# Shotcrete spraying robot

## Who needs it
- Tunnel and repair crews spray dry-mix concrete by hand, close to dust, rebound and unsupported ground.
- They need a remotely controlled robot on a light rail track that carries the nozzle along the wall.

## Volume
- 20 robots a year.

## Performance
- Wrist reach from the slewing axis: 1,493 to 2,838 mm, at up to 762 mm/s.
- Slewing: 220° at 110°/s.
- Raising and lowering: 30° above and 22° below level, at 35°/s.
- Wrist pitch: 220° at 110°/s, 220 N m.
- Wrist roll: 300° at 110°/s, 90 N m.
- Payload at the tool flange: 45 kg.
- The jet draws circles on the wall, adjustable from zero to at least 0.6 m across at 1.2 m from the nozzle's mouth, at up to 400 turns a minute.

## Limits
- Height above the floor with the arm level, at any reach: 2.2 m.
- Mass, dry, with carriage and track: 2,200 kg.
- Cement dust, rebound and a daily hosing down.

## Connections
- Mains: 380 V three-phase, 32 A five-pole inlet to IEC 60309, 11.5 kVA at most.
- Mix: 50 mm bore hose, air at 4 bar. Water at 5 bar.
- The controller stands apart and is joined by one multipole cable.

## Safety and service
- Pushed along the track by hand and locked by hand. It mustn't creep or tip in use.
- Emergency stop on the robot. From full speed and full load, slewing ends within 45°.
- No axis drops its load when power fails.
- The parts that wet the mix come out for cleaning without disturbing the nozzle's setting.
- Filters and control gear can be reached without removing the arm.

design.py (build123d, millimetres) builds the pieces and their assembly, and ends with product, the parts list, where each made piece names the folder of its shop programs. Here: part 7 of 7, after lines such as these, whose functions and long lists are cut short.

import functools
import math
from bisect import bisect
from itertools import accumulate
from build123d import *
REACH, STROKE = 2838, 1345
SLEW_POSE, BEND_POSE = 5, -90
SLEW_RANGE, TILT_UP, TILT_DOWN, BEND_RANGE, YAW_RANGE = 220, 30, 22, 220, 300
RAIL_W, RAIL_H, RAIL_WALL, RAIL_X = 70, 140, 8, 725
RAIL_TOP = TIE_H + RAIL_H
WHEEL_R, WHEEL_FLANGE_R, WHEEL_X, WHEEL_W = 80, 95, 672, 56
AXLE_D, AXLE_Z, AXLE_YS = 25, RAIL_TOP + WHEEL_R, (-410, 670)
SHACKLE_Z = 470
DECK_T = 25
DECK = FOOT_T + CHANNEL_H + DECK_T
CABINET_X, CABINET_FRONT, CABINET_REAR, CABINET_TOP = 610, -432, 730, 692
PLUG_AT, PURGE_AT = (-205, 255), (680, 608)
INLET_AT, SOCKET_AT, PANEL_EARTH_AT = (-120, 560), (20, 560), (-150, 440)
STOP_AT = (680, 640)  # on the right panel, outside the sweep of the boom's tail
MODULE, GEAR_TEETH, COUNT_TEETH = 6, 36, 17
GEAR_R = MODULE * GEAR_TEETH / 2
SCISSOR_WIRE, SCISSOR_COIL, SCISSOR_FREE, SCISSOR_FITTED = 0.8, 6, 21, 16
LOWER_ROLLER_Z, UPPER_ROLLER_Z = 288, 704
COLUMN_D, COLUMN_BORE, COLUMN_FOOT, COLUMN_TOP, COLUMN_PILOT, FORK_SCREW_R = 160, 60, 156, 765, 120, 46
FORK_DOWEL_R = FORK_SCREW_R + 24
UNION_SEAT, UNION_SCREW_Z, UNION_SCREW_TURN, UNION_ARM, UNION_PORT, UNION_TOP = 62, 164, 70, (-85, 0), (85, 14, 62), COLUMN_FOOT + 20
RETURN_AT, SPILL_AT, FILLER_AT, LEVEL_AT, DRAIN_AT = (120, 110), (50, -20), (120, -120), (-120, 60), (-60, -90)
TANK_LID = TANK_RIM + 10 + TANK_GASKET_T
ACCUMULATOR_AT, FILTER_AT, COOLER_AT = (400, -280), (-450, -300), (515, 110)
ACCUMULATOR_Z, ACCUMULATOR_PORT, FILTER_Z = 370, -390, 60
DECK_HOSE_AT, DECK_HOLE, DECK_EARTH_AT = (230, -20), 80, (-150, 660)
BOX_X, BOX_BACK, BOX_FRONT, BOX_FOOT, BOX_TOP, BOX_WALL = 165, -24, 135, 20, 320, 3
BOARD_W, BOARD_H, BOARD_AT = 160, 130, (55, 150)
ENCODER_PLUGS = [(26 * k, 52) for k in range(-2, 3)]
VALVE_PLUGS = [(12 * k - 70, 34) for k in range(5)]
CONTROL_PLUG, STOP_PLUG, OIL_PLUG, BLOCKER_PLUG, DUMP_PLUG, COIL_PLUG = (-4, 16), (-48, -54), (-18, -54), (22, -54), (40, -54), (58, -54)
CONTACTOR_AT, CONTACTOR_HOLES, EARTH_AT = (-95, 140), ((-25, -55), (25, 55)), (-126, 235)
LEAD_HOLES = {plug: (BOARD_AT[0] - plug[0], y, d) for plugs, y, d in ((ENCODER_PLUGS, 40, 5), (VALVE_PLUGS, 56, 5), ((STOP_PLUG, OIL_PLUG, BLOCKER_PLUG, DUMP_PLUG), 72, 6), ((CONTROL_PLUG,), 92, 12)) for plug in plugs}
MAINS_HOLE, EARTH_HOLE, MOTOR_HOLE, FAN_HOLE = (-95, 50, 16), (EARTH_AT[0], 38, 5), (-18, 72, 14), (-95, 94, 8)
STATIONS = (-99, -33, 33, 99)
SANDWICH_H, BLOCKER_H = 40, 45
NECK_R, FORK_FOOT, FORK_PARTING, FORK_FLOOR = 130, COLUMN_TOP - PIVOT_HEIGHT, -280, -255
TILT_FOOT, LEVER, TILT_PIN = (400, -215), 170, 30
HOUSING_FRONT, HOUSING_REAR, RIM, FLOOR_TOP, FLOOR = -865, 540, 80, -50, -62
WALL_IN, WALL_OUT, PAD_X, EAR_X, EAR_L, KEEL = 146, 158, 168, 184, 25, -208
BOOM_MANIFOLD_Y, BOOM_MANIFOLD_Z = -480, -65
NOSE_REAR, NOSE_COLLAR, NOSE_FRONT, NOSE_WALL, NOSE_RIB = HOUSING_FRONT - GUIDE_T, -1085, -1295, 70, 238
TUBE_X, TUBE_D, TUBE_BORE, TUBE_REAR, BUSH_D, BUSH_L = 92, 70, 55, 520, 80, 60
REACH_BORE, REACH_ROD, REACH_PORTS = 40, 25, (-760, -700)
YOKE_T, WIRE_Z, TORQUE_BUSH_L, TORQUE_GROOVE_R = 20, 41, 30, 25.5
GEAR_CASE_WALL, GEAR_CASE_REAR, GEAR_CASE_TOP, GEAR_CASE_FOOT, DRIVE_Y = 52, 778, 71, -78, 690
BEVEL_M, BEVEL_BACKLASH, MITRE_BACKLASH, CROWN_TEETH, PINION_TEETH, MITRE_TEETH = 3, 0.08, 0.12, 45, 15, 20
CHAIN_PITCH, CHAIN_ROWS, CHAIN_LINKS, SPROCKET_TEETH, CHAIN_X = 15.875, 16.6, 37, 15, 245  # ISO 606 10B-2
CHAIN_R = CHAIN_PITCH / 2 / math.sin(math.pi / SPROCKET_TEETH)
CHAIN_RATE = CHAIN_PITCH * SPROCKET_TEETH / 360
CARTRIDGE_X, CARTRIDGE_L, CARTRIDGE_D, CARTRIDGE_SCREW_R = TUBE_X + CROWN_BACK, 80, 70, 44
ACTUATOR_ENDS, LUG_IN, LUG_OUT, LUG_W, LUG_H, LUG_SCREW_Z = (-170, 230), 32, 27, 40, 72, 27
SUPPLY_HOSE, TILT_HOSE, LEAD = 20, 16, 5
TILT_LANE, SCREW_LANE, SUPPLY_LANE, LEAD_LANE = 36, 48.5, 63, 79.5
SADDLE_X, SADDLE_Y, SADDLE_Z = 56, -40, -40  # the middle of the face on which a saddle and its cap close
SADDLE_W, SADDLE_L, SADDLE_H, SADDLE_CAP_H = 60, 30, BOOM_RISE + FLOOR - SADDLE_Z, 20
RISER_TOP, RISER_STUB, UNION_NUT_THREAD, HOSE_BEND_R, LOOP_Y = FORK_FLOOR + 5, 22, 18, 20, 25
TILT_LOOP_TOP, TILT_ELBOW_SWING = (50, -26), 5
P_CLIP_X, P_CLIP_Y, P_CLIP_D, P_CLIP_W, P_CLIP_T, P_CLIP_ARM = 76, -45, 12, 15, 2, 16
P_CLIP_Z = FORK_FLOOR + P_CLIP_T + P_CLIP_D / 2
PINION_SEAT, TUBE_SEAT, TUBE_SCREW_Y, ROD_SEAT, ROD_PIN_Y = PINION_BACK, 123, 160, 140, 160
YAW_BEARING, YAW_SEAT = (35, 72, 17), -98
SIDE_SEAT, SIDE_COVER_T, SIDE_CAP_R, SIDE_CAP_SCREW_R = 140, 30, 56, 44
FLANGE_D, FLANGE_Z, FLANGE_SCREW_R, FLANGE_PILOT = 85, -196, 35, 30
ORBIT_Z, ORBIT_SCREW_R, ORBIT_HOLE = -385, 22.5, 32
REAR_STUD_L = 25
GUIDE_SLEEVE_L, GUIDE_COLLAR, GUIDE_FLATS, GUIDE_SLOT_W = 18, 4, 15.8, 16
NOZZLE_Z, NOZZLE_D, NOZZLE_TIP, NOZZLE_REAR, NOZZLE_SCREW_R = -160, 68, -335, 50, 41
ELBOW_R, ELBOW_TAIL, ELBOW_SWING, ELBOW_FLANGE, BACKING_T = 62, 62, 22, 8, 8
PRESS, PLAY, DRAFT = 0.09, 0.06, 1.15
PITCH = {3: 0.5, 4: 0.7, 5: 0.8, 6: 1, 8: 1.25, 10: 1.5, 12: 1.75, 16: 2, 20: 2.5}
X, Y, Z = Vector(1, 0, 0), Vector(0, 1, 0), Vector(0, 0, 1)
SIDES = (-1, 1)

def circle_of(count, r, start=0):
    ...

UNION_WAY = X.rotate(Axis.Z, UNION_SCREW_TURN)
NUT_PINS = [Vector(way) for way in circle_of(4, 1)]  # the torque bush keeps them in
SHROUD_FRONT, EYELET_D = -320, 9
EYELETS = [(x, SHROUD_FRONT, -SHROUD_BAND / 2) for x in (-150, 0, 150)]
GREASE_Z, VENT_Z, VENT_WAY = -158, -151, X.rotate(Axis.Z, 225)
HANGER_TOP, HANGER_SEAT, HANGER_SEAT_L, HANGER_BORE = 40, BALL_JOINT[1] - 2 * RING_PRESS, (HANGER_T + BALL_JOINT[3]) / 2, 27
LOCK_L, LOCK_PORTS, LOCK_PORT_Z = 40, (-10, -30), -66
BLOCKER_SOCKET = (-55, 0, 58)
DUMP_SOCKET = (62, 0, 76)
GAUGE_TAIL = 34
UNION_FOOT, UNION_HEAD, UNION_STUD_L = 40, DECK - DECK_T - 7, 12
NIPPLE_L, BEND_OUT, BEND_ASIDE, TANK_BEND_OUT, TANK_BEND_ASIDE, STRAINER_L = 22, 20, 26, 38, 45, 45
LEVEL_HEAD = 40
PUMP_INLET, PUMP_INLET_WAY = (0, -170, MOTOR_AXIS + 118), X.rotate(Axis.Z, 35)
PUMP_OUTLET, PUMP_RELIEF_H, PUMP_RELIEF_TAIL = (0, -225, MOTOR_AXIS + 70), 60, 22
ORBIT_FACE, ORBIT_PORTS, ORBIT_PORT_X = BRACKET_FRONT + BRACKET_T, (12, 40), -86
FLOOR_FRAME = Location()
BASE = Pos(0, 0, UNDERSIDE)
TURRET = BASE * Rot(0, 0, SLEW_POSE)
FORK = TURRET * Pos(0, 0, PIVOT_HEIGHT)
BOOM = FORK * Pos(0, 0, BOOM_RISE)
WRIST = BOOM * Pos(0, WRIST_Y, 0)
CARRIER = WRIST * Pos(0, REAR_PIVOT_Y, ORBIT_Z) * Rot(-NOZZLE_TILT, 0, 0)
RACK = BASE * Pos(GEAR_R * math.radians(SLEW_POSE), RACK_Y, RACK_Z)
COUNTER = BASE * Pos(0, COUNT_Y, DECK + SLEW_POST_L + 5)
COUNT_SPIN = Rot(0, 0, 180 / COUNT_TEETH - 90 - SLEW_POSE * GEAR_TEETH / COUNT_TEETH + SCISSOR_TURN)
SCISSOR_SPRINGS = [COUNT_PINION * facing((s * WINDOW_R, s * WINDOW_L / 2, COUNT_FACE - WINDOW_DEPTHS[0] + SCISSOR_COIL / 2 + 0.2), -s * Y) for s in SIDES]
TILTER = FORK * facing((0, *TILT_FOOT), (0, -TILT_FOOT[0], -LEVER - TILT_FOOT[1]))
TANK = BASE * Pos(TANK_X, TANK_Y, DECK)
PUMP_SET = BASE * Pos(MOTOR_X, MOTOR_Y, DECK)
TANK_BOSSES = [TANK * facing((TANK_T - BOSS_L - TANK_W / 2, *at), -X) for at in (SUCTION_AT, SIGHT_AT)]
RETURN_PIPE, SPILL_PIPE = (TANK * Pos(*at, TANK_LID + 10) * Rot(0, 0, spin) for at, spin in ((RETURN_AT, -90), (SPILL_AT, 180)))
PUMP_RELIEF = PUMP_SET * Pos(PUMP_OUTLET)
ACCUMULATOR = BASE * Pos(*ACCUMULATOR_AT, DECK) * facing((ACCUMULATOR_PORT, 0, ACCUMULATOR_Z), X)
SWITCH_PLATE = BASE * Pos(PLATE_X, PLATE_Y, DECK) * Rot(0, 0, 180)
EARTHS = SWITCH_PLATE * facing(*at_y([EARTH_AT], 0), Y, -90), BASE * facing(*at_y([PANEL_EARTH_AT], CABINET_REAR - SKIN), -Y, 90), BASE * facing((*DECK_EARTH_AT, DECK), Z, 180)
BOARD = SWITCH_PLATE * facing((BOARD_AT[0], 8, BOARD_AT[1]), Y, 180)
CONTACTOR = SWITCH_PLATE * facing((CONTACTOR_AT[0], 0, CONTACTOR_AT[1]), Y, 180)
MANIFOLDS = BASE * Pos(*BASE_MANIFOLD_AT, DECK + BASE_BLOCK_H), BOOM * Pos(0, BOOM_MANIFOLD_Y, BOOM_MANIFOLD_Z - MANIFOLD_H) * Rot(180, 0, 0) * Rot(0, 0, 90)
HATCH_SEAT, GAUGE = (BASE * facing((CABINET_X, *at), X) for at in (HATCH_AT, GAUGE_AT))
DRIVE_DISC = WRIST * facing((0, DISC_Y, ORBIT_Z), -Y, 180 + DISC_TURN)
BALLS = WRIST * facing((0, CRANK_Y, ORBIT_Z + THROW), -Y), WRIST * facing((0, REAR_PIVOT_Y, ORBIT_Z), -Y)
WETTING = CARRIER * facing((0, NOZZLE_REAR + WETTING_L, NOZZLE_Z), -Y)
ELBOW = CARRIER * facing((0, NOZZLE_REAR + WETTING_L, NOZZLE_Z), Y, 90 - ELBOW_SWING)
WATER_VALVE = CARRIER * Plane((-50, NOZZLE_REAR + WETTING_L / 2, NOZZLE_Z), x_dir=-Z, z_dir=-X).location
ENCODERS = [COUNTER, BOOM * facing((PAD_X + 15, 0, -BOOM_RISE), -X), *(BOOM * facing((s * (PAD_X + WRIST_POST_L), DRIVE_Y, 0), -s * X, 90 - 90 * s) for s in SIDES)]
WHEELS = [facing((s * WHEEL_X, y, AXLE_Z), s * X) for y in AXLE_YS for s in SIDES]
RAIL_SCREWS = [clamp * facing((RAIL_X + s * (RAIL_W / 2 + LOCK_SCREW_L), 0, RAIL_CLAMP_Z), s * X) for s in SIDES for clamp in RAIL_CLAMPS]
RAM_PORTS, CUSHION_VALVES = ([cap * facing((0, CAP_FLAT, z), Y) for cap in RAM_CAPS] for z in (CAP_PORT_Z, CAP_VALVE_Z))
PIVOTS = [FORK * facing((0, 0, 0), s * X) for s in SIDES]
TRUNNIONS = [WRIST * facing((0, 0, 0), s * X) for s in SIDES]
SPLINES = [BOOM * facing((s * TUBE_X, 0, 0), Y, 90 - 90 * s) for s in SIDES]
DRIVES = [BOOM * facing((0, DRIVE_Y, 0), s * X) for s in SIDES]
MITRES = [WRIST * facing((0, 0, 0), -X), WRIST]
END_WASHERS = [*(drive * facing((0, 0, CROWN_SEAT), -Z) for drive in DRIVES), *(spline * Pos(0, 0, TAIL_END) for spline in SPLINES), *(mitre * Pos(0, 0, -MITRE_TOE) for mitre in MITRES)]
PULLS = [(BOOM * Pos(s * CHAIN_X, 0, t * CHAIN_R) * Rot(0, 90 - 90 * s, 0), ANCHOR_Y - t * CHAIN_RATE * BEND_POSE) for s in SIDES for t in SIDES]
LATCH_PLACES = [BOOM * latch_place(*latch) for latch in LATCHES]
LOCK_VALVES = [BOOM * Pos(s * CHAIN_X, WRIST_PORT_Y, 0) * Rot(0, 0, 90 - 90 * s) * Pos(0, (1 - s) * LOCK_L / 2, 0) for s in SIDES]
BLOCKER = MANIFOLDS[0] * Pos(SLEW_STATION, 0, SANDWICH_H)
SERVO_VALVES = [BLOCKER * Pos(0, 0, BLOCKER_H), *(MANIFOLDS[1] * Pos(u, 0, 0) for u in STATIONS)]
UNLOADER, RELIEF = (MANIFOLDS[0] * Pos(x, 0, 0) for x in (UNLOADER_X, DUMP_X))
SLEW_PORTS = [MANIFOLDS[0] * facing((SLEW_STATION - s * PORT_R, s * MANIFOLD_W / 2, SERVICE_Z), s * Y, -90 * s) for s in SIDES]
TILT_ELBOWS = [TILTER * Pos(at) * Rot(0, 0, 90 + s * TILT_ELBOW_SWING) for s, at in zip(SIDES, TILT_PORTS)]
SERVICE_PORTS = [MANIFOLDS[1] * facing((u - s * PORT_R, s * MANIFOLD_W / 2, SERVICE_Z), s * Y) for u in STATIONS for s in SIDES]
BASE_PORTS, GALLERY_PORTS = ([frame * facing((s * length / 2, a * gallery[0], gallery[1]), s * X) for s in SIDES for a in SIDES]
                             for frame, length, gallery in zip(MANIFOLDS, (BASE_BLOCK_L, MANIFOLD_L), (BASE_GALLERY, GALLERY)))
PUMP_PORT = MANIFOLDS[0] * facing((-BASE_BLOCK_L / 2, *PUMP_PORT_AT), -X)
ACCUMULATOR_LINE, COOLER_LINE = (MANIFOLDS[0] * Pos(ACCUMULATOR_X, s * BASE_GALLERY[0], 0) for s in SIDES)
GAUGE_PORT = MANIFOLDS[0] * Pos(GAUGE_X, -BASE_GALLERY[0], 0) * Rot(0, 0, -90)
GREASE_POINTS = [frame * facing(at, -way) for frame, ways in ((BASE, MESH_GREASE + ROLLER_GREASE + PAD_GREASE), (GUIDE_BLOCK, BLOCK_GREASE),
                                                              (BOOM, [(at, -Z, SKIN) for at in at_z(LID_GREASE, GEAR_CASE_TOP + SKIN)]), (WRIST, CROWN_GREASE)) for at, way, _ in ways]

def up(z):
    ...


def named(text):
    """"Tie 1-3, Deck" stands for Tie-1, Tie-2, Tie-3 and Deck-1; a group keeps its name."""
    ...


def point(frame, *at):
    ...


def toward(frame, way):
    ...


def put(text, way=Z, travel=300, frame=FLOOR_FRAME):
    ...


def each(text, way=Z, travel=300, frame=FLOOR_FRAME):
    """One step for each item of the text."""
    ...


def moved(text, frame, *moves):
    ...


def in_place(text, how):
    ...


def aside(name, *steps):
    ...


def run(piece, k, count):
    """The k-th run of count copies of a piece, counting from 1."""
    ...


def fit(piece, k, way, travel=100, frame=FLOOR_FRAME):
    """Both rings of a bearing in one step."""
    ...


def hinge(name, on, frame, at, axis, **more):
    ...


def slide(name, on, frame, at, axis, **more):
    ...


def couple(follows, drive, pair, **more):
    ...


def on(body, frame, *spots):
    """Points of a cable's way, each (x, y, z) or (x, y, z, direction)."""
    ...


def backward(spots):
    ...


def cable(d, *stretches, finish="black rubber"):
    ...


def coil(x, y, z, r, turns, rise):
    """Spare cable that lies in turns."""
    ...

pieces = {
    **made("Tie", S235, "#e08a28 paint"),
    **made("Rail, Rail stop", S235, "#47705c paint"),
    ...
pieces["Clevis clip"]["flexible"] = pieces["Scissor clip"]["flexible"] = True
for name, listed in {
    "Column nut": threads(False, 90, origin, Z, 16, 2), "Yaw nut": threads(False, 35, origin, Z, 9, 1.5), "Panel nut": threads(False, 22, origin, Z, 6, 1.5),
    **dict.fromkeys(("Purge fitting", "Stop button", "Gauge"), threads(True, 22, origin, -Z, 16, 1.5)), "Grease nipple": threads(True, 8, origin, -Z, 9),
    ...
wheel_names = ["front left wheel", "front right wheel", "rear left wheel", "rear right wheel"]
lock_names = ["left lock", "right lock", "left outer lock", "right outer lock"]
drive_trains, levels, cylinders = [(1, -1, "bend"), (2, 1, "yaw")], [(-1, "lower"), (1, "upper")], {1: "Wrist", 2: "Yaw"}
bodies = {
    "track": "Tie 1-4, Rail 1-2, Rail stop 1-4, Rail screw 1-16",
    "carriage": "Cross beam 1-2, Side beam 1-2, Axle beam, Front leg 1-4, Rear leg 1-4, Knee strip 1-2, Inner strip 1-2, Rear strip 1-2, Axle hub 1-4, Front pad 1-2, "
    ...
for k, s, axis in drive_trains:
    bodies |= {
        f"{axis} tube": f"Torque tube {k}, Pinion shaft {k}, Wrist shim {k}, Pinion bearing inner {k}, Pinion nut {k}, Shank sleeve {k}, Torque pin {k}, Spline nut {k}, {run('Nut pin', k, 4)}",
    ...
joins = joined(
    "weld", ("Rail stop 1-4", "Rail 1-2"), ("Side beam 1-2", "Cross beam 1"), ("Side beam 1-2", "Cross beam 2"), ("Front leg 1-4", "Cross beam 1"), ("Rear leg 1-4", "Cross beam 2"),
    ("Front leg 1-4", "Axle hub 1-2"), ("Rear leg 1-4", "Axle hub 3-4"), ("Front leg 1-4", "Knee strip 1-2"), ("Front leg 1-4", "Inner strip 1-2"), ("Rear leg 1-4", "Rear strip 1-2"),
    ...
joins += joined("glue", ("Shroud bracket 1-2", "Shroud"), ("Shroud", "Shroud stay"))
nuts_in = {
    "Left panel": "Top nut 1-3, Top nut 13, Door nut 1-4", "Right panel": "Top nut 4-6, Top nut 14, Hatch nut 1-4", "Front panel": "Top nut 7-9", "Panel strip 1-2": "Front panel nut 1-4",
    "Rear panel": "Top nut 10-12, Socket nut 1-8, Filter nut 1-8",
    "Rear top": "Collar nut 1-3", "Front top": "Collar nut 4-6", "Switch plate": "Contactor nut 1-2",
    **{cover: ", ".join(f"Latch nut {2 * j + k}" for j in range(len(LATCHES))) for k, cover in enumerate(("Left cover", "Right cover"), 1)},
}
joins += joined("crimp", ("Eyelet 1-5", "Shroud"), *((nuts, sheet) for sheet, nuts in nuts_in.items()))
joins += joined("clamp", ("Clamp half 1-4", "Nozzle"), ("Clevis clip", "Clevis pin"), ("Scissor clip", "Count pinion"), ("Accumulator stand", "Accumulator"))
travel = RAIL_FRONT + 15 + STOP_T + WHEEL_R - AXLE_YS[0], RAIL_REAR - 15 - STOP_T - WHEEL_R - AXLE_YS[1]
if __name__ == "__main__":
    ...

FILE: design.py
    joints = [
        {**slide("carriage", "track", FLOOR_FRAME, (0, 0, RAIL_TOP), Y, range=list(travel), holds_by=named("Locking screw 2, Rail 2"), after=dict.fromkeys(lock_names, -4 * 360)), "lifts_off": True},
        *({**hinge(name, "carriage", frame, (0, 0, -40), -Z, range=[-20 * 360, 0], pitch=PITCH[12], comes_out=True), "type": "screw"} for name, frame in zip(lock_names, RAIL_SCREWS)),
        hinge("shackle", "carriage", FLOOR_FRAME, (0, AXLE_YS[0], SHACKLE_Z - 1), X, slack=True),
        *(hinge(name, "carriage", frame, (0, 0, WHEEL_W / 2), toward(frame, Z)[0] * Z) for name, frame in zip(wheel_names, WHEELS)),
        hinge("slew", "carriage", BASE, (0, 0, UPPER_ROLLER_Z), Z, range=[s * SLEW_RANGE / 2 - SLEW_POSE for s in SIDES]),
        slide("rack", "carriage", RACK, (0, 0, 0), X),
        hinge("slew count", "carriage", COUNTER, (0, 0, 0), Z),
        hinge("tilt", "slew", FORK, (0, 0, 0), -X, range=[-TILT_DOWN, TILT_UP]),
        hinge("tilt barrel", "slew", FORK, (0, *TILT_FOOT), X),
        slide("tilt rod", "tilt barrel", TILTER, (0, 0, 100), Z),
        slide("reach", "tilt", BOOM, (0, NOSE_FRONT, 0), -Y, range=[0, STROKE]),
        hinge("bend", "reach", WRIST, (0, 0, 0), -X, range=[s * BEND_RANGE / 2 - BEND_POSE for s in SIDES]),
        hinge("yaw", "bend", WRIST, (0, 0, YAW_SEAT), Z, range=[s * YAW_RANGE / 2 for s in SIDES]),
        hinge("cross shaft", "reach", WRIST, (SIDE_SEAT, 0, 0), X),
        hinge("orbit", "yaw", WRIST, (0, ORBIT_FACE, ORBIT_Z), Y),
        {**hinge("carrier", "yaw", CARRIER, (0, 0, 0), Y, range={"tilt": [-19, 19], "lean": [-19, 19], "turn": [-1, 1]}), "type": "ball"},
        hinge("guide", "carrier", CARRIER, (0, 0, HANGER_TOP + GUIDE_SLEEVE_L / 2), Z),
        hinge("water", "carrier", WATER_VALVE, (0, 0, 17), Y, range=[-90, 0], holds_by=named("Water lever, Water valve")),
    ]
    couples = [
        *(couple(name, "carriage", f"Rail {2 - k % 2}, Wheel {k}", friction=True) for k, name in enumerate(wheel_names, 1)),
        couple("rack", "slew", "Rack, Slew gear", ratio=math.radians(GEAR_R)),
        couple("slew count", "slew", "Count pinion, Slew gear", ratio=-GEAR_TEETH / COUNT_TEETH),
    ]
    bevel_ratio = CROWN_TEETH / PINION_TEETH
    for k, s, axis in drive_trains:
        joints += [
            hinge(f"{axis} tube", "reach", WRIST, (s * TUBE_X, PINION_SEAT, 0), Y),
            hinge(f"{axis} spline", "tilt", BOOM, (s * TUBE_X, HOUSING_REAR, 0), Y),
            hinge(f"{axis} sprocket", "tilt", BOOM, (s * CARTRIDGE_X, DRIVE_Y, 0), X),
            *(slide(f"{axis} {level} rod", "tilt", BOOM, (s * CHAIN_X, ACTUATOR_ENDS[1], t * CHAIN_R), Y) for t, level in levels),
        ]
        couples += [
            couple(f"{axis} tube", "bend" if k == 1 else "cross shaft", f"Pinion shaft {k}, Wrist crown {k}", ratio=-bevel_ratio),
            couple(f"{axis} spline", f"{axis} tube", f"Spline shaft {k}, Spline nut {k}", ratio=1),
            couple(f"{axis} sprocket", f"{axis} spline", f"Drive crown {k}, Pinion {k}", ratio=s / bevel_ratio),
            *({"follows": f"{axis} {level} rod", "drive": f"{axis} sprocket", "ratio": -t * CHAIN_RATE, "cable": True} for t, level in levels),
        ]

    def nipples(*numbers):
        return [step for k in numbers for step in put(f"Cone nipple {k}", Z, 15, GREASE_POINTS[k - 1])]

    def key_pair(piece, k, frame):
        return put(f"{piece} {2 * k - 1}", X, 12, frame) + put(f"{piece} {2 * k}", -X, 12, frame)

    def panel_strip(k):
        return put(f"Panel strip {k}", Y, 40) + put(run("Front panel nut", k, 2), Y, 20)

    def end_screw(k):
        return each(f"End washer {k}, End screw {k}", Z, 30, END_WASHERS[k - 1])

    def mitre(k):
        return put(f"Gear shim {k + 2}", Z, 40, MITRES[k - 1]) + moved(f"Wrist key {k + 4}", MITRES[k - 1], 5 * X, 60 * Z) + put(f"Mitre {k}", Z, 40, MITRES[k - 1]) + end_screw(k + 4)

    ends = list(enumerate(SIDES, 1))
    track = each("Tie 1-4, Rail 1-2, Rail stop 1-4") + put("Rail screw 1-16", -Z, 60)

    carriage = each("Cross beam 1-2, Side beam 1-2, Front pad 1-2, Rear pad 1-2") + put("Front leg 1-4, Rear leg 1-4, Tow lug", -Z) + put("Axle hub 1-4, Axle beam", -Z) + put("Inner strip 1-2", -Z, 400)
    for k, s in ends:
        carriage += put(f"Knee strip {k}, Rear strip {k}", s * X, 150)
    carriage += each("Clamp arm 1-2, Rail clamp 1-2", -Y, 60)
    for k, s in enumerate(SIDES * 2, 1):
        carriage += aside(f"wheel {k}", put(f"Wheel {k}"), fit("Wheel bearing", 2 * k - 1, -s * X), fit("Wheel bearing", 2 * k, s * X), each(f"Wheel cap {k}, Axle {k}", s * X, 180), put(f"Axle spacer {k}", -s * X, 100))
        carriage += put(f"@wheel {k}", s * X, 120) + put(f"Axle pin {k}", -Z, 100)
    carriage += put("Shackle", -Z, 80) + put("Shackle pin", X, 110)

    frame = put("End channel 1") + each("Side channel 1-2, End channel 2, Bearer 1-3") + put("Rib 1-4", -Y, 100) + put("Foot 1-2", -Z, 50) + put("Outrigger 1-2")
    frame += put("Crush sleeve 1", -X, 80) + put("Crush sleeve 2", X, 80) + each("Deck, Deck grommet, Case dowel 1-2")

    slew = put("Slew encoder post 1-2") + each("Setting washer 1-2, Setting screw 1-2", -Z, 60) + put("Encoder, Encoder shaft") + each("Slew encoder screw 1-2, Count pinion") + put("Pinion set screw", X, 120, COUNTER * COUNT_SPIN)
    slew += each("Scissor spring 1-2, Scissor half, Scissor clip", Z, 30)
    slew += each("Slew case, Pedestal dowel 1-2") + put("Case screw 1-4", -Z, 200) + put("Rack", X, 700) + each("Rack pad, Pad screw 1-2", -Y, 80)
    for k, s in ends:
        slew += aside(f"piston {k}", put(f"Ram piston {k}"), each(f"Back-up ring {k}, Ram ring {k}", s * X, 90)) + each(f"@piston {k}, Piston seal {k}, Piston screw {k}", s * X, 300) + put(f"Ram barrel {k}", s * X, 520)
        slew += aside(f"ram cap {k}", put(f"Ram cap {k}"), each(f"Link plug {k}, Back-up ring {k + 2}, Ram ring {k + 2}", -s * X, 40), each(f"Cushion valve {k}, Hose nipple {k + 8}", Z, 40))
        slew += each(f"{run('Tie rod', k, 4)}, @ram cap {k}, {run('Tie rod nut', k, 4)}", s * X, 100)
    slew += aside("column", put("Pedestal"), fit("Upper roller", 1, Z), put("Column seal"), put("Column", Z, 650), fit("Lower roller", 1, -Z, 200), put("Slew key 1", X, 40, TURRET),
                  put("Slew key 2", -X, 40, TURRET), each("Slew gear, Column nut", -Z, 160)) + each("@column, Pedestal screw 1-8", Z, 700) + nipples(1, 2, 3, 4, 5)
    slew += aside("union", put("Union body, Union stem"), put("Riser pipe 1-2", Z, 30)) + put("@union", -Z, 850) + put("Union screw", -Z, 60) + put("Union set screw", UNION_WAY, 180, TURRET)

    def manifold(name, frame, *fittings):
        steps = [each(text, way, 120, frame) for text, way in zip(fittings[::2], fittings[1::2])]
        return aside(name.lower(), put(name), *steps) + each(f"@{name.lower()}, {name} screw 1-4", Z, 250, frame)

    def with_nuts(sheet, *ways, frame=FLOOR_FRAME):
        return put(sheet) + sum((put(text, way, 20, frame) for text, way in zip(ways[::2], ways[1::2])), [])

    def earth(k):
        stud, lug = f"Earth stud {k}", f"Earth lock washer {k}, Earth lug {k}"
        return put(stud, -Z, 30, EARTHS[k - 1]) + each(f"{lug}, Earth nut {k}", Z, 30, EARTHS[k - 1]) if k < 3 else each(f"{lug}, {stud}", Z, 30)

    power = earth(3) + aside("tank", each("Tank floor, Tank wall, Tank port wall, Tank baffle", Z, 500), put("Tank boss 1-2", -X, 40), put("Tank rim"), put("Strainer, Sight glass", -X, 200),
                             put("Drain plug", -Z, 30), each("Tank gasket, Tank lid, Tank screw 1-12, Tank pipe 1-2, Breather, Level switch", Z, 500))
    power += aside("pump set", put("Pump motor"), each("Pump, Pump screw 1-4", -Y, 60), each("Pump relief, Pump relief screw 1-4", Z, 100)) + aside("cooler", put("Cooler"), put("Cooler seal", X, 40))
    power += aside("switch plate", with_nuts("Switch plate", "Contactor nut 1-2", Y), earth(1), each("Contactor, Contactor screw 1-2, Board spacer 1-4, Junction board, Board screw 1-4", -Y, 120))
    power += aside("switch box", put("Switch box"), put("Entry plate", Z, 30), each("@switch plate, Plate screw 1-4, Box lid, Box lid screw 1-4", -Y, 200))
    power += put("@pump set", Z, 700) + put("Motor nut 1-2", -X, 45) + put("Motor nut 3-4", X, 45) + put("Motor screw 1-4", -Z, 200)
    power += manifold("Base manifold", MANIFOLDS[0], "Gauge nipple, Cross relief, Blocking valve, Servo valve 1, Slew valve screw 1-4, Relief valve, Dump valve, Dump screw 1-4, Unloading valve, Unloader screw 1-4, Main nipple 2-3", Z,
                      "Bent nipple 1, Port plug", -Y, "Bent nipple 2", Y, "Main plug 1-2, Main nipple 1", -X, "Main nipple 4-5", X)
    power += each("@tank, Accumulator stand, Filter, @cooler, Unit screw 1-16, @switch box, Box screw 1-4", Z, 700) + put("Accumulator", X, 450) + put("Band screw 1-2", -Y, 40)

    cabinet = aside("left panel", with_nuts("Left panel", "Top nut 1-3, Top nut 13", -Z, "Door nut 1-4", X), panel_strip(1), put("Purge fitting, Blanking plug, Rating plate", -X, 60), put("Panel nut 1", X, 40))
    cabinet += aside("door", put("Door"), put("Handle", -X, 40), put("Handle screw 1-2", X, 40))
    cabinet += aside("right panel", with_nuts("Right panel", "Top nut 4-6, Top nut 14", -Z, "Hatch nut 1-4", -X), panel_strip(2), put("Cooler hood", X, 40), put("Gauge", X, 50), put("Panel nut 3", -X, 50))
    cabinet += aside("front panel", with_nuts("Front panel", nuts_in["Front panel"], -Z))
    cabinet += aside("rear panel", with_nuts("Rear panel", "Top nut 10-12", -Z, "Socket nut 1-8, Filter nut 1-8", -Y), earth(2))
    cabinet += put("@left panel", -X) + put("@right panel", X) + each("@front panel, Label", -Y) + put("@rear panel", Y)
    cabinet += put("Panel screw 1-10", Z, 600) + put("Front panel screw 1-4", -Y, 40)
    cabinet += put("Mains inlet, Control socket, Air filter 1-2", Y, 80) + put("Filter hood 1-2", Y, 80) + put("Socket screw 1-8, Filter screw 1-8", Y, 40)
    cabinet += put("Stop button", X, 80) + put("Panel nut 2", -X, 60)
    cabinet += aside("front top", with_nuts("Front top", nuts_in["Front top"], -Z)) + aside("rear top", with_nuts("Rear top", nuts_in["Rear top"], -Z))
    cabinet += each("@front top, @rear top, Top screw 1-14, Filler cap, Collar, Collar screw 1-6") + each("@door, Door screw 1-4", -X, 60) + each("Hatch, Hatch screw 1-4", X, 60)

    shoulder = aside("fork", put("Fork"), each("Shroud stay, Stay screw 1-2", -Z, 40)) + each("Fork dowel, @fork, Fork screw 1-8, Riser elbow 1-2, Lead clip 1-2, Lead clip screw 1-2", Z, 420)
    for k, s in ends:
        shoulder += moved(f"Hose bend {k}", FORK, -s * 12 * X, 420 * Z)
    shoulder += aside("tilt cylinder", put("Tilt barrel, Tilt rod"), put("Bent nipple 3-4", Z, 30, TILTER), *(put(f"Trunnion bush {k}", s * X, 50, FORK) for k, s in ends)) + put("@tilt cylinder", Z, 450)
    for k, s in ends:
        shoulder += put(f"Trunnion pin {k}", s * X, 100, FORK)
    shoulder += put("Keeper pin 1-2", Z, 120)

    wrist = put("Wrist housing") + nipples(10, 11) + put("Bend body", -Z, 300) + put("Grease plug", -Z, 20) + put("Vent screw", VENT_WAY, 30, WRIST)
    wrist += aside("yaw shaft", put("Yaw shaft"), aside("neck cap", put("Neck cap"), put("Yaw seal")), put("@neck cap"), fit("Yaw bearing", 1, Z, 200), each("Inner spacer, Outer spacer"),
                   fit("Yaw bearing", 2, Z, 200), put("Yaw nut"), mitre(2)) + each("@yaw shaft, Neck screw 1-6", -Z, 200) + put("Grease nipple", X, 30, WRIST)
    wrist += aside("cross shaft", put("Yaw hub"), fit("Cross bearing", 2, X, 60, WRIST), put("Cross shaft", X, 120, WRIST), put("Cross spacer", -X, 80, WRIST),
                   fit("Cross bearing", 1, -X, 80, WRIST), mitre(1))
    wrist += put("@cross shaft", X, 160, WRIST) + put("Bend trunnion", -X, 160, WRIST)
    for k, s in ends:
        wrist += each(f"{run('Hub screw', k, 8)}, Hub seal {k}", s * X, 130, WRIST)
        wrist += aside(f"torque tube {k}", put(f"Pinion shaft {k}"), put(f"Wrist shim {k}", Y, 100, WRIST), fit("Pinion bearing", k, Y, 100, WRIST),
                       each(f"Pinion nut {k}, Shank sleeve {k}, Torque tube {k}, Spline nut {k}", Y, 100, WRIST), put(f"Torque pin {k}", Z, 60),
                       *(put(f"Nut pin {4 * k - 3 + j}", way, 20, SPLINES[k - 1]) for j, way in enumerate(NUT_PINS)))
        wrist += put(f"@torque tube {k}", Y, 200, WRIST) + put(f"Sliding tube {k}", Y, 1950, WRIST) + put(f"Torque bush {k}", Y, 60, WRIST) + each(f"Tube washer {k}, Tube bolt {k}, Wrist shim {2 * k + 1}", s * X, 80, WRIST)
        wrist += key_pair("Wrist key", k, TRUNNIONS[k - 1]) + each(f"Wrist crown {k}, Wrist shim {2 * k + 2}", s * X, 80, WRIST)
        wrist += aside(f"side cover {k}", put(f"Side cover {k}"), fit("Side bearing", k, s * X, 40, WRIST))
        wrist += each(f"@side cover {k}, {run('Side screw', k, 6)}, Trunnion washer {k}, End screw {k + 6}, Cap shim {k}, Side cap {k}, {run('Side cap screw', k, 4)}", s * X, 50, WRIST)

    gears = put("Gear case") + put("Spline bush 1-2", Y, 30, BOOM) + put("Gear case dowel 1-2", -Y, 40, BOOM) + put("Rear mount 1-2", Z, 30)
    for k, s in ends:
        gears += aside(f"cartridge {k}", put(f"Cartridge {k}"), fit("Drive bearing", 2 * k - 1, -s * X, 40, BOOM), put(f"Drive spacer {k}", s * X, 80, BOOM), fit("Drive bearing", 2 * k, s * X, 40, BOOM))
        gears += aside(f"sprocket {k}", put(f"Sprocket shaft {k}"), key_pair("Drive key", k + 2, DRIVES[k - 1]), put(f"Sprocket {k}", -s * X, 160, BOOM))
        gears += each(f"@cartridge {k}, {run('Cartridge screw', k, 4)}", s * X, 80, BOOM) + put(f"@sprocket {k}", s * X, 160, BOOM) + put(f"Gear shim {k}", -s * X, 40, BOOM)
        gears += key_pair("Drive key", k, DRIVES[k - 1]) + moved(f"Drive crown {k}", BOOM, -s * 40 * X, 180 * Z) + end_screw(k)
    for k, s in ends:
        gears += moved(f"Pinion {k}", BOOM, -s * 40 * X, 130 * Z) + moved(f"Toe ring {k}", BOOM, 4 * Y, 130 * Z) + each(f"Pinion shim {k}, Pinion spacer {k}", -Y, 80, BOOM) + fit("Spline bearing", 2 * k, -Y, 80, BOOM)
        gears += each(f"Spline spacer {k}, Bearing spacer {k}", -Y, 80, BOOM) + fit("Spline bearing", 2 * k - 1, -Y, 80, BOOM)
        gears += each(f"Bearing keeper {k}, {run('Bearing keeper screw', k, 3)}", -Y, 40, BOOM) + put(f"Spline shaft {k}", -Y, 260, BOOM) + put(f"Tail sleeve {k}", Y, 150, BOOM) + end_screw(k + 2)
    gears += aside("gear lid", put("Gear lid"), put("Grommet", Z, 20), nipples(8, 9), put("Wire encoder", -Z, 40), put("Wire encoder screw 1-2", Z, 30)) + each("@gear lid, Lid screw 1-4", Z, 120)

    boom = put("Boom housing") + put("Lever bush", X, 80, BOOM)

    boom += aside("nose", put("Nose"), put("Nose nipple 1-2", -Z, 15), each("Guide bush 3-4, Scraper 1-2", -Y, 100, BOOM), put("Reach barrel, Reach rod", Y, 500, BOOM), put("Reach screw 1-4", -Y, 120, BOOM),
                  aside("guide block", put("Guide block"), put("Guide bush 1-2, Nose dowel 1-2", -Y, 110, BOOM), nipples(6, 7), put("Front mount 1-2", Z, 30)), put("@guide block", Y, 1250, BOOM))
    boom += put("@nose", -Y, 1200, BOOM) + put("Nose screw 1-6", Y, 130, BOOM)
    boom += aside("wrist", wrist) + put("@wrist", -Y, 1900, BOOM) + put("Rod pin", Z, 140) + put("Yoke", Y, 60, BOOM) + put("Yoke screw 1-2", Z, 60)
    boom += aside("gear case", gears) + put("@gear case", Y, 1500, BOOM) + put("Gear case screw 1-6", -Y, 60, BOOM)
    for k, s in ends:
        boom += put(f"Inner pivot seal {k}", s * X, 60, BOOM) + fit("Pivot roller", k, s * X, 60, BOOM) + each(f"Outer pivot seal {k}, {run('Cylinder seat', k, 2)}", s * X, 60, BOOM)
        for j in (1, 2):
            boom += put(f"{cylinders[k]} barrel {j}, {cylinders[k]} rod {j}", s * X, 100, BOOM)
        boom += each(f"{run('Barrel screw', k, 8)}, {run('Cover post', k, 2)}", s * X, 130, BOOM) + each(f"Lock valve {k}, {run('Banjo bolt', k, 2)}", -Y, 70, BOOM)
        boom += put(f"{run('Wrist encoder post', k, 2)}", s * X, 40, BOOM) + put(f"Axis encoder {k + 1}, Axis encoder shaft {k + 1}", s * X, 60, BOOM) + put(run("Wrist encoder screw", k, 2), s * X, 130, BOOM)
        boom += put(f"Shaft set screw {k}", Y, 20, DRIVES[k - 1])
    boom += manifold("Manifold", MANIFOLDS[1], "Servo valve 2-3, Wrist servo valve 1-2, Valve screw 1-16", Z, "Hose nipple 1, Hose nipple 3, Hose nipple 5, Hose nipple 7", -Y,
                     "Hose nipple 2, Hose nipple 4, Hose nipple 6, Hose nipple 8", Y, "Gallery nipple 1-2", -X, "Gallery plug 1-2", X) + each("Shroud bracket 1-2, Shroud screw 1-4", -Z, 60)
    boom += each("Hose saddle 1-2, Saddle cap 1-2, Saddle screw 1-4", -Z, 140)

    mounting = aside("boom", boom) + put("@boom", Z, 500) + put("Clevis pin", -X, 200, FORK) + put("Clevis clip", X, 120, FORK)
    mounting += put("Pivot pin", X, 400, FORK) + put("Keeper screw 1-2", Y, 100, FORK) + each("Pivot collar, Tilt nut", -X, 40, FORK)
    mounting += put("Tilt encoder post 1-2", X, 30, BOOM) + put("Axis encoder 1, Axis encoder shaft 1", X, 60, BOOM) + put("Tilt encoder screw 1-2", X, 60, BOOM) + put("Pivot set screw", X, 24, PIVOTS[1])
    for (k, s), cover in zip(ends, ("Left cover", "Right cover")):
        mounting += aside(cover.lower(), put(cover), *(put(f"Latch nut {2 * j + k}", -Z, 20, place) for j, place in enumerate(LATCH_PLACES)), put("Seam strip", -Z, 20) if s > 0 else [])
        mounting += each(f"@{cover.lower()}, Badge {k}, {run('Cover screw', k, 2)}", s * X, 380, BOOM)
    for k, place in enumerate(LATCH_PLACES, 1):
        mounting += each(f"Latch {k}, {run('Latch screw', k, 2)}", Z, 30, place)
    mounting += put("Mount screw 1-4", Z, 30) + in_place("Shroud", "tied") + put("Eyelet 1-3", -Y, 20, BOOM) + put("Eyelet 4", -X, 20, BOOM) + put("Eyelet 5", X, 20, BOOM)

    tool = each("Flange dowel, Post, Flange screw 1-4, Motor bracket, Post screw 1-4", -Z, 150) + moved("Orbit motor, Orbit shaft", WRIST, 45 * Y, -120 * Z) + put("Orbit screw 1-3", -Y, 40, WRIST)
    tool += put("Drive disc", -Y, 50, WRIST) + put("Disc set screw", Y, 60, DRIVE_DISC) + aside("crank", put("Crank disc"), fit("Crank bearing", 1, -Y, 40, WRIST), put("Crank pin", Y, 60, WRIST))
    tool += each("@crank, Throw screw, Crank spacer", -Y, 60, WRIST)
    tool += aside("wetting ring", put("Wetting ring"), put("Wetting seal 1", Y, 20, CARRIER), put("Wetting seal 2", -Y, 20, CARRIER))
    tool += aside("nozzle", put("Wetting body"), put("@wetting ring", Y, 80, CARRIER), each("Face seal 2, Nozzle", -Y, 50, CARRIER), each("Face seal 1, Hose elbow", Y, 100, CARRIER),
                  each("Nozzle sleeve 1-3, Backing ring", -Y, 460, CARRIER), put("Nozzle screw 1-3", Y, 220, CARRIER), put("Water valve, Water lever", -X, 40, CARRIER))
    tool += aside("carrier", put("Carrier"), put("Front hanger, Rear hanger", Z, 40, CARRIER), put("Joint ball 1, Joint ring 1", Y, 30, CARRIER), put("Joint ball 2, Joint ring 2", Y, 30, CARRIER),
                  each("Guide pin, Guide sleeve", Z, 30, CARRIER), put("Rear pivot", Y, 40, WRIST), each("Ball cap 2, Ball screw 2", -Y, 40, WRIST),
                  each("Hanger screw 1-4, Clamp half 1-2, @nozzle, Clamp half 3-4, Clamp plate 1-2, Clamp screw 1-4", -Z, 130, CARRIER))
    tool += moved("@carrier", WRIST, -(REAR_STUD_L + 0.3) * Y, -200 * Z) + each("Ball cap 1, Ball screw 1", -Y, 50, WRIST) + put("Pivot nut", Y, 30, WRIST)

    order = track + aside("carriage", carriage) + put("@carriage") + put("Locking screw 1, Locking screw 4", X, 100) + put("Locking screw 2-3", -X, 100) + aside("base", frame, slew, power) + each("Foot spacer 1-2, @base, Front bolt 1-2, Rear bolt 1-2", Z, 200)
    order += put("Base nut 1-4", -Z, 30) + cabinet + shoulder + mounting + tool

    base, fork, boom_way, ground = (functools.partial(on, body, frame) for body, frame in (("carriage", BASE), ("slew", FORK), ("tilt", BOOM), ("track", FLOOR_FRAME)))

    def tail(port, body="carriage", length=NIPPLE_L):
        return on(body, port, (0, 0, length, Z))

    pivot_way = functools.partial(on, "tilt", FORK)

    def saddle(x, z=SADDLE_Z):
        """Forward through a hose saddle."""
        return pivot_way(*((x, SADDLE_Y - s * SADDLE_L / 2, z, -Y) for s in SIDES))

    def service_loop(x0, z0, x1, z1):
        """Rearward over the fork's floor, up in a half circle, and forward under the pivot pin into a saddle. It hangs free between its ends, and rolls as the boom tilts."""
        r = (z1 - z0) / 2
        return fork((x0, LOOP_Y, z0, Y), ((x0 + x1) / 2, LOOP_Y + r, z0 + r, Z)) + pivot_way((x1, LOOP_Y, z1, -Y)) + saddle(x1, z1)

    box = functools.partial(on, "carriage", SWITCH_PLATE)
    (filter_x, filter_y), (cooler_x, cooler_y), (hole_x, hole_y) = FILTER_AT, COOLER_AT, DECK_HOSE_AT
    ram_port = lambda k: backward(tail(RAM_PORTS[k]))
    slew_port = lambda k: on("carriage", SLEW_PORTS[k], (BEND_ASIDE, 0, BEND_OUT, X))
    # Bores of the hoses: 38 in 48, 16 in 25, 12 in 20, 10 in 16, 6 in 10
    hoses = [
        cable(48, tail(TANK_BOSSES[0], length=STRAINER_L), on("carriage", PUMP_SET, (*(PUMP_INLET_WAY * 60 + Vector(PUMP_INLET)), -PUMP_INLET_WAY))),
        cable(25, tail(PUMP_RELIEF, length=PUMP_RELIEF_H + PUMP_RELIEF_TAIL), base((-450, -105, 565, (-0.35, -1, -0.1)), (filter_x - 72, filter_y, DECK + FILTER_Z + 40, -Z))),
        cable(25, on("carriage", PUMP_RELIEF, (33 + PUMP_RELIEF_TAIL, 0, PUMP_RELIEF_H / 2, X)), base((-190, 120, 440), (-70, 230, 600), (90, 360, 650)), on("carriage", SPILL_PIPE, (TANK_BEND_ASIDE, 0, TANK_BEND_OUT, -X))),
        cable(10, on("carriage", GAUGE_PORT, (BEND_ASIDE, 0, BEND_OUT, X)), base((10, -416, 258, X), (300, -410, 290)), on("carriage", GAUGE, (0, 0, -GAUGE_TAIL, Z))),
        cable(25, base((filter_x + 72, filter_y, DECK + FILTER_Z, X)), backward(tail(PUMP_PORT))),
        cable(25, tail(ACCUMULATOR_LINE), base((-100, -305, 410, Z)), on("carriage", ACCUMULATOR, (0, 0, 0, Z))),
        cable(25, tail(COOLER_LINE), base((-60, -205, 400), (130, -140, 470), (400, -70, 640, (1, 0.4, 0)), (cooler_x + 45, cooler_y - 100, DECK + 372, -Z))),
        cable(25, base((cooler_x + 45, cooler_y + 100, DECK + 372, Z), (535, 330, 645, (-0.25, 1, 0.05))), on("carriage", RETURN_PIPE, (TANK_BEND_ASIDE, 0, TANK_BEND_OUT, -X))),
        cable(16, slew_port(0), base((110, -372, 358, X), (285, -335, 345), (345, -220, 350), (480, -145, 385)), ram_port(1)),
        cable(16, slew_port(1), base((-70, -200, 325, -X), (-300, -160, 375), (-490, -130, 395, -X)), ram_port(0)),
    ]
    for k, s in enumerate(SIDES):
        hoses.append(cable(20, tail(BASE_PORTS[2 + k]), base((272 - 14 * s, -285 + 12 * s, 250, (0, 0.6, 1)), (hole_x - 14 * s, -135, 325, Y), *((hole_x - 12, hole_y + s * UNION_PORT[1], z, -Z) for z in (DECK + 10, DECK - DECK_T + 8)),
                                                             *((x, s * UNION_PORT[1], UNION_PORT[2], -X) for x in (hole_x - 85, UNION_PORT[0])))))
        hoses.append(cable(SUPPLY_HOSE, service_loop(-s * SUPPLY_LANE, RISER_TOP + BEND_OUT, -s * SUPPLY_LANE, SADDLE_Z), backward(tail(GALLERY_PORTS[k], "tilt"))))
        tilt_port, bend_port, yaw_port, reach_port = (tail(SERVICE_PORTS[2 * station + k], "tilt") for station in range(4))
        arch = pivot_way((-s * TILT_LANE, *TILT_LOOP_TOP, Y)) + on("tilt barrel", TILT_ELBOWS[1 - k], (BEND_ASIDE, 0, BEND_OUT, -X))  # its service loop, behind the pivot pin
        hoses.append(cable(TILT_HOSE, tilt_port, boom_way((-134 * s, -318, -112, Y), (-52 * s, -180, -162)), backward(saddle(-s * TILT_LANE)), arch))
        hoses.append(cable(16, reach_port, boom_way((-136 * s, -640 + 10 * s, -105, -Y), (-62 * s, REACH_PORTS[k] - 5, -150, s * X), (0, REACH_PORTS[k], -85, Z), (0, REACH_PORTS[k], -46, Z))))
        for side, port, y in ((-1, bend_port, -400 + 11 * s), (1, yaw_port, -465 + 11 * s)):
            near = side == -s
            over = [(side * 175, -345, -122 + 8 * side)] if near else [(-112 * s, -352, -148), (0, -312 - 7 * side, -156 - 6 * side, side * X), (side * 150, -290, -150)]
            lock = on("tilt", LOCK_VALVES[side > 0], (0, LOCK_PORTS[near], LOCK_PORT_Z, Z))
            hoses.append(cable(10, port, boom_way((-s * (136 + 8 * side), y, -102, (0, 1, -0.15)), *over), lock))

    # Two duplex roller chains ISO 606 10B-2, each from rod to rod round its sprocket; the load-holding valves keep them taut. Each half row is drawn as a round cord
    chains = []
    for k, s, axis in drive_trains:
        for (t, level), (frame, y) in zip(levels, PULLS[2 * k - 2:]):
            for row in (-CHAIN_ROWS / 2, CHAIN_ROWS / 2):
                rear, *wrap = [(s * (CHAIN_X + row), DRIVE_Y + u, t * v, (0, -v, t * u)) for u, v in circle_of(8, CHAIN_R)[:3]]
                chains.append(cable(9, on(f"{axis} sprocket", BOOM, rear), boom_way(*wrap), on(f"{axis} {level} rod", frame, (row, y + 7, 0, -Y)), finish="blackened steel"))

    board_plug = lambda at: on("carriage", BOARD, (*at, 9, Z))
    valve_plug = lambda k: on("tilt" if k else "carriage", SERVO_VALVES[k], (0, 38, 52, -Y))
    earth_lug = lambda k: on("carriage", EARTHS[k], (22, 0, 3.9, -X))
    encoder_plug = lambda k: on("tilt" if k else "carriage", ENCODERS[k], (0, 41, -30, -Y))

    def entry(hole):
        """Up through the entry plate."""
        return box((*hole[:2], BOX_TOP - 15, Z), (*hole[:2], BOX_TOP + 10, Z))

    def from_board(at):
        hole = LEAD_HOLES[at]
        return board_plug(at) + box((*hole[:2], BOARD_AT[1] + at[1] + hole[1] - 17, Z)) + entry(hole)

    def to_boom(at, lane):
        """Down through the deck, up through the rotary union and the column, round into a clip on the fork's floor, and by a service loop to the boom."""
        s, j = (-1, 1)[lane // 4], lane % 4
        out, high = (j % 2 - 0.5) * LEAD, (j // 2 - 0.5) * LEAD
        clip_x, clip_z = s * (P_CLIP_X + out), P_CLIP_Z + high
        u, v = circle_of(8, 7, 22.5)[(5, 4, 3, 2, 6, 7, 0, 1)[lane]]
        x, y = hole_x + 14 + 6 * (lane % 2), hole_y - 18 + 12 * (lane // 2)
        return from_board(at) + base((7 * lane - 150, 440, 535, (0.5, -1, 0)), (150 + 6 * lane, 130 + 4 * lane, 400), (x, y, 200, -Z), (x, y, DECK - DECK_T - 35, -Z), (x / 2 - 10, 30 * s + 5 * s * j, -12, -X),
                                     (u, v, UNION_FOOT - 4, Z), (u, v, UNION_TOP + 10, Z)) + \
            fork((3 * s, 6 * j - 9, FORK_FLOOR - 16, Z), (3 * s, -36, FORK_FLOOR + 7 + 6 * j, -Y), (40 * s, -100 - 2 * out, FORK_FLOOR + 7 + 5 * j, s * X), (clip_x, P_CLIP_Y - P_CLIP_W / 2, clip_z, Y)) + \
            service_loop(clip_x, clip_z, s * (LEAD_LANE + out), SADDLE_Z - high) + boom_way((s * (62 + 6 * j), -150, -174 - 6 * j, -Y))

    leads = [cable(5, to_boom(VALVE_PLUGS[j + 1], j), boom_way((-66 - 6 * j, -280, -186), (-70 - 6 * j, BOOM_MANIFOLD_Y - STATIONS[j] + 30, -170, -Y)), valve_plug(j + 1)) for j in range(4)]
    leads += [
        cable(5, to_boom(ENCODER_PLUGS[1], 4), boom_way((120, -235, -180), (195, -170, -175), (213, -30, -183, Y)), encoder_plug(1)),
        cable(5, to_boom(ENCODER_PLUGS[2], 5), boom_way((120, -262, -180), (166, -262, -100), (172, -255, 20), (180, -195, 88), (180, -120, 92, Y), (180, 540, 92, Y), (120, 670, 96), (25, 735, 96, -X), (0, 735, 72, -Z), (0, 710, 40, -Y))),
        *(cable(5, to_boom(ENCODER_PLUGS[3 + k], 6 + k), boom_way(*[(0, -255, -205, -X)] * (s < 0), (s * 115, -250, -196), (s * 235, -170, -165), (s * 262, 100, -140), (s * 282, 480, -100), (s * 298, 660, -66, Y)), encoder_plug(2 + k)) for k, s in enumerate(SIDES)),
        cable(5, from_board(ENCODER_PLUGS[0]), base((-150, 450, 520, -Y), (-40, 270, 420), (0, 235, 205, -Z)), encoder_plug(0)),
        cable(5, from_board(VALVE_PLUGS[0]), base((-210, 440, 525, -Y), (-165, 100, 490), (-130, -120, 400), (0, -205, 372)), valve_plug(0)),
        cable(6, from_board(DUMP_PLUG), base((-50, 440, 575, (0.6, -1, 0)), (160, 60, 470), (165, -180, 410)), on("carriage", RELIEF * up(SANDWICH_H), (*DUMP_SOCKET, -Z))),
        cable(6, from_board(BLOCKER_PLUG), base((-150, 445, 600, (-0.5, -1, 0)), (-185, 100, 540), (-160, -130, 480), (-65, -262, 425)), on("carriage", BLOCKER, (*BLOCKER_SOCKET, -Z))),
        cable(6, from_board(STOP_PLUG), base((-130, 590, 600), (100, 660, 650, X), (CABINET_X - 40, *STOP_AT, X))),
        cable(6, from_board(OIL_PLUG), base((-60, 530, 640), (130, 545, 672, X)), on("carriage", TANK, (*LEVEL_AT, TANK_LID + 10 + LEVEL_HEAD, -Z))),
        cable(6, board_plug(COIL_PLUG), box((-30, 52, 100, -X)), on("carriage", CONTACTOR, (-28, -30, 60, X))),
        cable(12, from_board(CONTROL_PLUG), base((-90, 575, 600), (SOCKET_AT[0], CABINET_REAR - 28, SOCKET_AT[1], Y)), finish="grey plastic"),
        cable(16, base((INLET_AT[0], CABINET_REAR - 28, INLET_AT[1], -Y), (-35, 580, 565)), backward(entry(MAINS_HOLE)), on("carriage", CONTACTOR, (0, 46, 50, -Y))),
        cable(5, base((INLET_AT[0] + 16, CABINET_REAR - 28, INLET_AT[1], -Y), (10, 610, 540)), backward(entry(EARTH_HOLE)), earth_lug(0), finish="green plastic"),
        cable(5, base((INLET_AT[0] + 8, CABINET_REAR - 28, INLET_AT[1] - 14, -Y), (-125, 665, 520), (-150, 712, 495)), earth_lug(1), finish="green plastic"),
        cable(5, base((INLET_AT[0] - 8, CABINET_REAR - 28, INLET_AT[1] - 14, -Y), (-160, 660, 480), (-215, 660, 260), (-212, 660, 172)), earth_lug(2), finish="green plastic"),
        cable(14, on("carriage", CONTACTOR, (-28, 20, MOTOR_HOLE[1], -X)), box((*MOTOR_HOLE[:2], CONTACTOR_AT[1] + 69, Z)), entry(MOTOR_HOLE), base((-160, 450, 560, (-1, -0.5, 0))), on("carriage", PUMP_SET, (55, 110, 280, -X))),
        cable(8, on("carriage", CONTACTOR, (0, 25, FAN_HOLE[1], Y)), entry(FAN_HOLE), base((30, 400, 520, -Y), (110, 240, 440), (300, 130, 360), (cooler_x - 110, cooler_y, DECK + 200, X))),
        cable(1, boom_way((0, 606, WIRE_Z, -Y)), on("reach", BOOM, (0, TUBE_REAR, WIRE_Z, -Y)), finish="steel"),
    ]

    hanging = functools.partial(on, "reach", FLOOR_FRAME)
    over_rail = [(-RAIL_X + 250, -1450, 130), (-RAIL_X, -1420, RAIL_TOP + 41), (-970, -1130, 125), (-1210, -800, 84), (-1320, -640, 64), (-1260, -320, 36), (-1150, 160, 80), (-1215, 650, 36), (-1350, 850, 36, -X)]
    lines = [cable(70, on("carrier", ELBOW, (ELBOW_R + ELBOW_TAIL, 0, 14 + ELBOW_R, X)), hanging((235, -1250, 985), (292, -1285, 830), (313, -1290, 625)),
                   ground((300, -1290, 425), (235, -1300, 250), (110, -1325, 115), (-20, -1350, 55), (-250, -1400, 45), *over_rail))]
    for k, y in enumerate(ORBIT_PORTS):
        lines.append(cable(15, on("yaw", WRIST, (ORBIT_PORT_X, y, ORBIT_Z - 25, -Z), (-92, y + 45, ORBIT_Z - 120)), hanging((80 + 12 * k, -1345, 1110), (185 + 14 * k, -1340, 920), (258 + 12 * k, -1338, 715), (258 + 12 * k, -1338, 580)),
                           ground((178 + 45 * k, -1345, 420), (57 + 80 * k, -1360, 280 - 10 * k), (-60 + 90 * k, -1400, 100), (-150 + 80 * k, -1520, 10), (-350, -1560 - 25 * k, 9, -X))))
    lines += [
        cable(14, on("carrier", WATER_VALVE, (40, 0, 17, X)), hanging((105, -1385, 1060), (205, -1358, 890), (282, -1342, 700)), ground((275, -1345, 470), (195, -1355, 270), (40, -1400, 90), (-120, -1480, 12), (-350, -1510, 9, -X))),
        cable(14, base((-CABINET_X - 80, *PURGE_AT, -X), (-742, 685, 658, Z), (-690, 695, 708, X), (-560, 705, 706), (-330, 715, 706), (-220, 790, 665), (-200, 820, 300)), ground((-200, 900, 150), (-195, 1060, 70), (-190, 1250, 8, Y)), finish="#8a7a68 rubber"),
        cable(22, base((INLET_AT[0], CABINET_REAR + 70, INLET_AT[1], Y), (-125, 900, 420, -Z)), ground((-130, 900, 300), (-170, 850, 70), *coil(-80, 600, 14, 270, 3, 22)[1:], (-350, 990, 120), (-RAIL_X, 1050, RAIL_TOP + 18), (-1010, 970, 50), (-1260, 900, 12, -X))),
        cable(18, base((SOCKET_AT[0], CABINET_REAR + 40, SOCKET_AT[1], Y), (20, 870, 430, -Z)), ground((10, 940, 300), (-250, 1010, 110), (-RAIL_X, 1100, RAIL_TOP + 14), (-1000, 1110, 90), (-1130, 980, 50), (-1180, 760, 12), (-1120, 345, 78), (-1050, -90, 10),
                                                                                                  (-880, -150, 12), (-800, 0, 110), (-868, 400, 140), (-1010, 590, 60), (-1080, 330, 80), (-960, 20, 30), (-880, -60, 10, -Y))),
    ]

    # A band ties the hanging hoses together, and a cable tie's tail stands up from the hose on the cabinet's top; a cord hangs from the wetting body, and another is laced through the shroud's eyelets.
    band = [(350, -1290), (337, -1261), (305, -1252), (279, -1272), (248, -1332), (258, -1349), (292, -1353), (338, -1319)]
    lines += [
        *(cable(5, hanging((*band[0], z, Y), *((x, y, z) for x, y in band[1:]), (*band[0], z, Y)), finish="grey plastic") for z in (622, 627)),
        cable(3, base((-480, 704, 717.5, -Y), (-480, 695, 708.5, -Z), (-480, 704, 699.5, Y), (-480, 713, 708.5, Z), (-474, 711, 770), (-470, 710, 825, Z)), finish="white plastic"),
        cable(5, on("carrier", WETTING, (-28, -41.5, 12, (-0.2, -1, 0))), hanging((72, -1305, 1140), (57, -1315, 1115), (37, -1320, 1105, (-1, 0, -0.3))), finish="#6a4a38 rubber"),
        cable(4, on("tilt", BOOM * up(KEEL), (*EYELETS[1], -Y), (25, SHROUD_FRONT - 14, -16), (105, SHROUD_FRONT - 9, -28, X), (138, SHROUD_FRONT - 16, -17), (*EYELETS[2], Y))),
    ]

    nozzle_mouth = point(CARRIER, 0, NOZZLE_TIP + 5, NOZZLE_Z)
    product = {
        "name": "Shotcrete spraying robot",
        "yearly": 20,
        "pieces": pieces,

        "bodies": {name: named(text) for name, text in bodies.items()},
        "joins": joins,
        "joints": joints,
        "stops": [{"joint": "carriage", "at": travel[0], "between": named("Wheel 1, Rail stop 1")}, {"joint": "carriage", "at": travel[1], "between": named("Wheel 3, Rail stop 2")},
                  *({"joint": name, "at": 0, "between": named(f"Locking screw {k}, Rail {2 - k % 2}")} for k, name in enumerate(lock_names, 1))],
        "loops": [{"between": ["tilt rod", "tilt"], "at": point(FORK, 0, 0, -LEVER), "axis": toward(FORK, X)},
                  {"between": ["carrier", "orbit"], "type": "ball", "at": point(BALLS[0], 0, 0, 0), "axis": toward(WRIST, Y)}],
        "couples": couples,
        # Once it is in mesh, the scissor half turns with its pinion, and gives only by the errors of the teeth.
        "springs": [{"copy": f"Scissor spring-{k}", "from": ["slew count", point(seat, 0, 0, 0)], "to": ["slew count", point(seat, 0, 0, SCISSOR_FITTED)]} for k, seat in enumerate(SCISSOR_SPRINGS, 1)],
        "followers": [{"joint": "cross shaft", "between": named("Mitre 1, Mitre 2"), "pushed": True},
                      {"joint": "guide", "between": named("Guide sleeve, Motor bracket"), "pushed": True}],
        # At 70 bar: slew 63 bore on a radius of 108; tilt 90 bore on a lever of 170; reach 40/25; bend 40/18 and yaw 32/20, pulling on sprockets of 76.
        "drives": [
            {"joint": "slew", "by": named("Ram barrel 2, Ram piston 2"), "rated": 2100, "peak": 2350, "speed": 110, "brake": True},
            {"joint": "tilt", "by": named("Tilt barrel, Tilt rod"), "rated": 6200, "peak": 7200, "speed": 35, "brake": True},
            {"joint": "reach", "by": named("Reach barrel, Reach rod"), "rated": 4800, "peak": 5300, "speed": 762, "brake": True},
            {"joint": "bend", "by": named("Wrist barrel 1, Wrist rod 1"), "rated": 220, "peak": 240, "speed": 110, "brake": True},
            {"joint": "yaw", "by": named("Yaw barrel 1, Yaw rod 1"), "rated": 90, "peak": 118, "speed": 110, "with": "bend", "brake": True},
            {"joint": "orbit", "by": named("Orbit motor, Orbit shaft"), "rated": 25, "peak": 35, "speed": 2400},
        ],
        "tools": [{"on": "Yaw shaft-1", "at": point(WRIST, 0, 0, FLANGE_Z), "payload_kg": 45}],
        # The dowels' holes are reamed through both pieces at a trial assembly, with the slew's mesh set and the tubes running free.
        "tolerances": {"together": [["Deck", "Slew case"], ["Slew case", "Pedestal"], ["Boom housing", "Gear case"], ["Boom housing", "Guide block"], ["Guide block", "Nose"]],
                       # The fork's dowel lies blind in both pieces, so its holes are held in position to the pilot.
                       **{name: {"datums": [[0, FORK_DOWEL_R, z], [0, pilot / 2, z + 3]], "features": [{"at": [FORK_DOWEL_R, 0, z + depth], "position": 0.02}]}
                          for name, z, pilot, depth in (("Fork", FORK_FOOT, COLUMN_PILOT, 7), ("Column", COLUMN_TOP, COLUMN_PILOT - PLAY, -7))}},
        "slings": [["Shroud-1", "slew", "tilt"]],
        # 380 V 32 A from the inlet, through the contactor's fuses and overload relay: pump motor 15 A, cooler fan 0.3 A; the earth goes to its studs on switch plate, rear panel and deck.
        # 24 V 4 A from the control socket is always on. Behind the board's first fuse of 3.15 A it feeds two relays, which the controller's permit and start contacts pull in and which then hold themselves.
        # One contact of the stop button lies in the relays' plus, with the oil's level and temperature switch, and the other in their minus. Releasing the button starts nothing.
        # The relays' contacts in series feed the contactor's coil 0.3 A, the dump valve 1.2 A, the slew's blocking valve 0.8 A and, back through the control cable, the contactor 0.3 A of the nozzle's power pack and mix machine.
        # 15 V 1 A from the board's converter, behind its second fuse, with the pump on or off: five encoders of 0.15 A, each read by a serial input of the controller.
        # Five servo valves of 40 mA, 57 l/min for slew, tilt and reach and 10 l/min for bend and yaw: each has its amplifier in the controller, which stands apart, and a lead of its own from the board.
        # Oil: tank, strainer, pump, its own relief of 85 bar with a hose back to the tank, filter, unloading valve.
        # Behind its check valve, at 65 to 70 bar: accumulator, gauge, relief valve, dump valve, the slew's servo valve,
        # and through the rotary union and the riser pipes in the column the boom's four. It returns through the cooler. A stop empties the accumulator into the tank
        # and shuts the blocking valve, so that the cross-port relief brakes the slew at 90 bar, within 35 degrees from full speed; load-holding valves seal the tilt, reach, bend and yaw cylinders.
        # The nozzle's motor, water and dry mix are fed from units that stand apart.
        "cables": hoses + chains + leads + lines,
        "order": order,
        "show": [
            {"move": {"slew": -35, "tilt": -9, "reach": 500, "bend": 10, "yaw": -50, "orbit": 360}, "seconds": 1.5},
            {"move": {"slew": 0, "tilt": 17, "reach": 1200, "bend": 55, "yaw": 0, "orbit": 1080}, "seconds": 1.5},
            {"move": {"slew": 30, "tilt": 8, "reach": 700, "bend": 20, "yaw": 50, "orbit": 1800}, "seconds": 1.5},
            {"move": {"slew": 0, "tilt": 0, "reach": 0, "bend": 0, "yaw": 0, "orbit": 2160}, "seconds": 1.5},
        ],
        "spec": {"grams": 1_995_000, "volts": 380, "watts": 11500, "flows": [
            {"of": "air", "bar": 4, "in": point(ELBOW, ELBOW_R + ELBOW_TAIL - 5, 0, 14 + ELBOW_R), "out": nozzle_mouth, "bore": 36},
            {"of": "water", "bar": 5, "in": point(WATER_VALVE, 36, 0, 17), "out": nozzle_mouth, "open": {"water": 0}, "shut": {"water": -90}}]},
    }
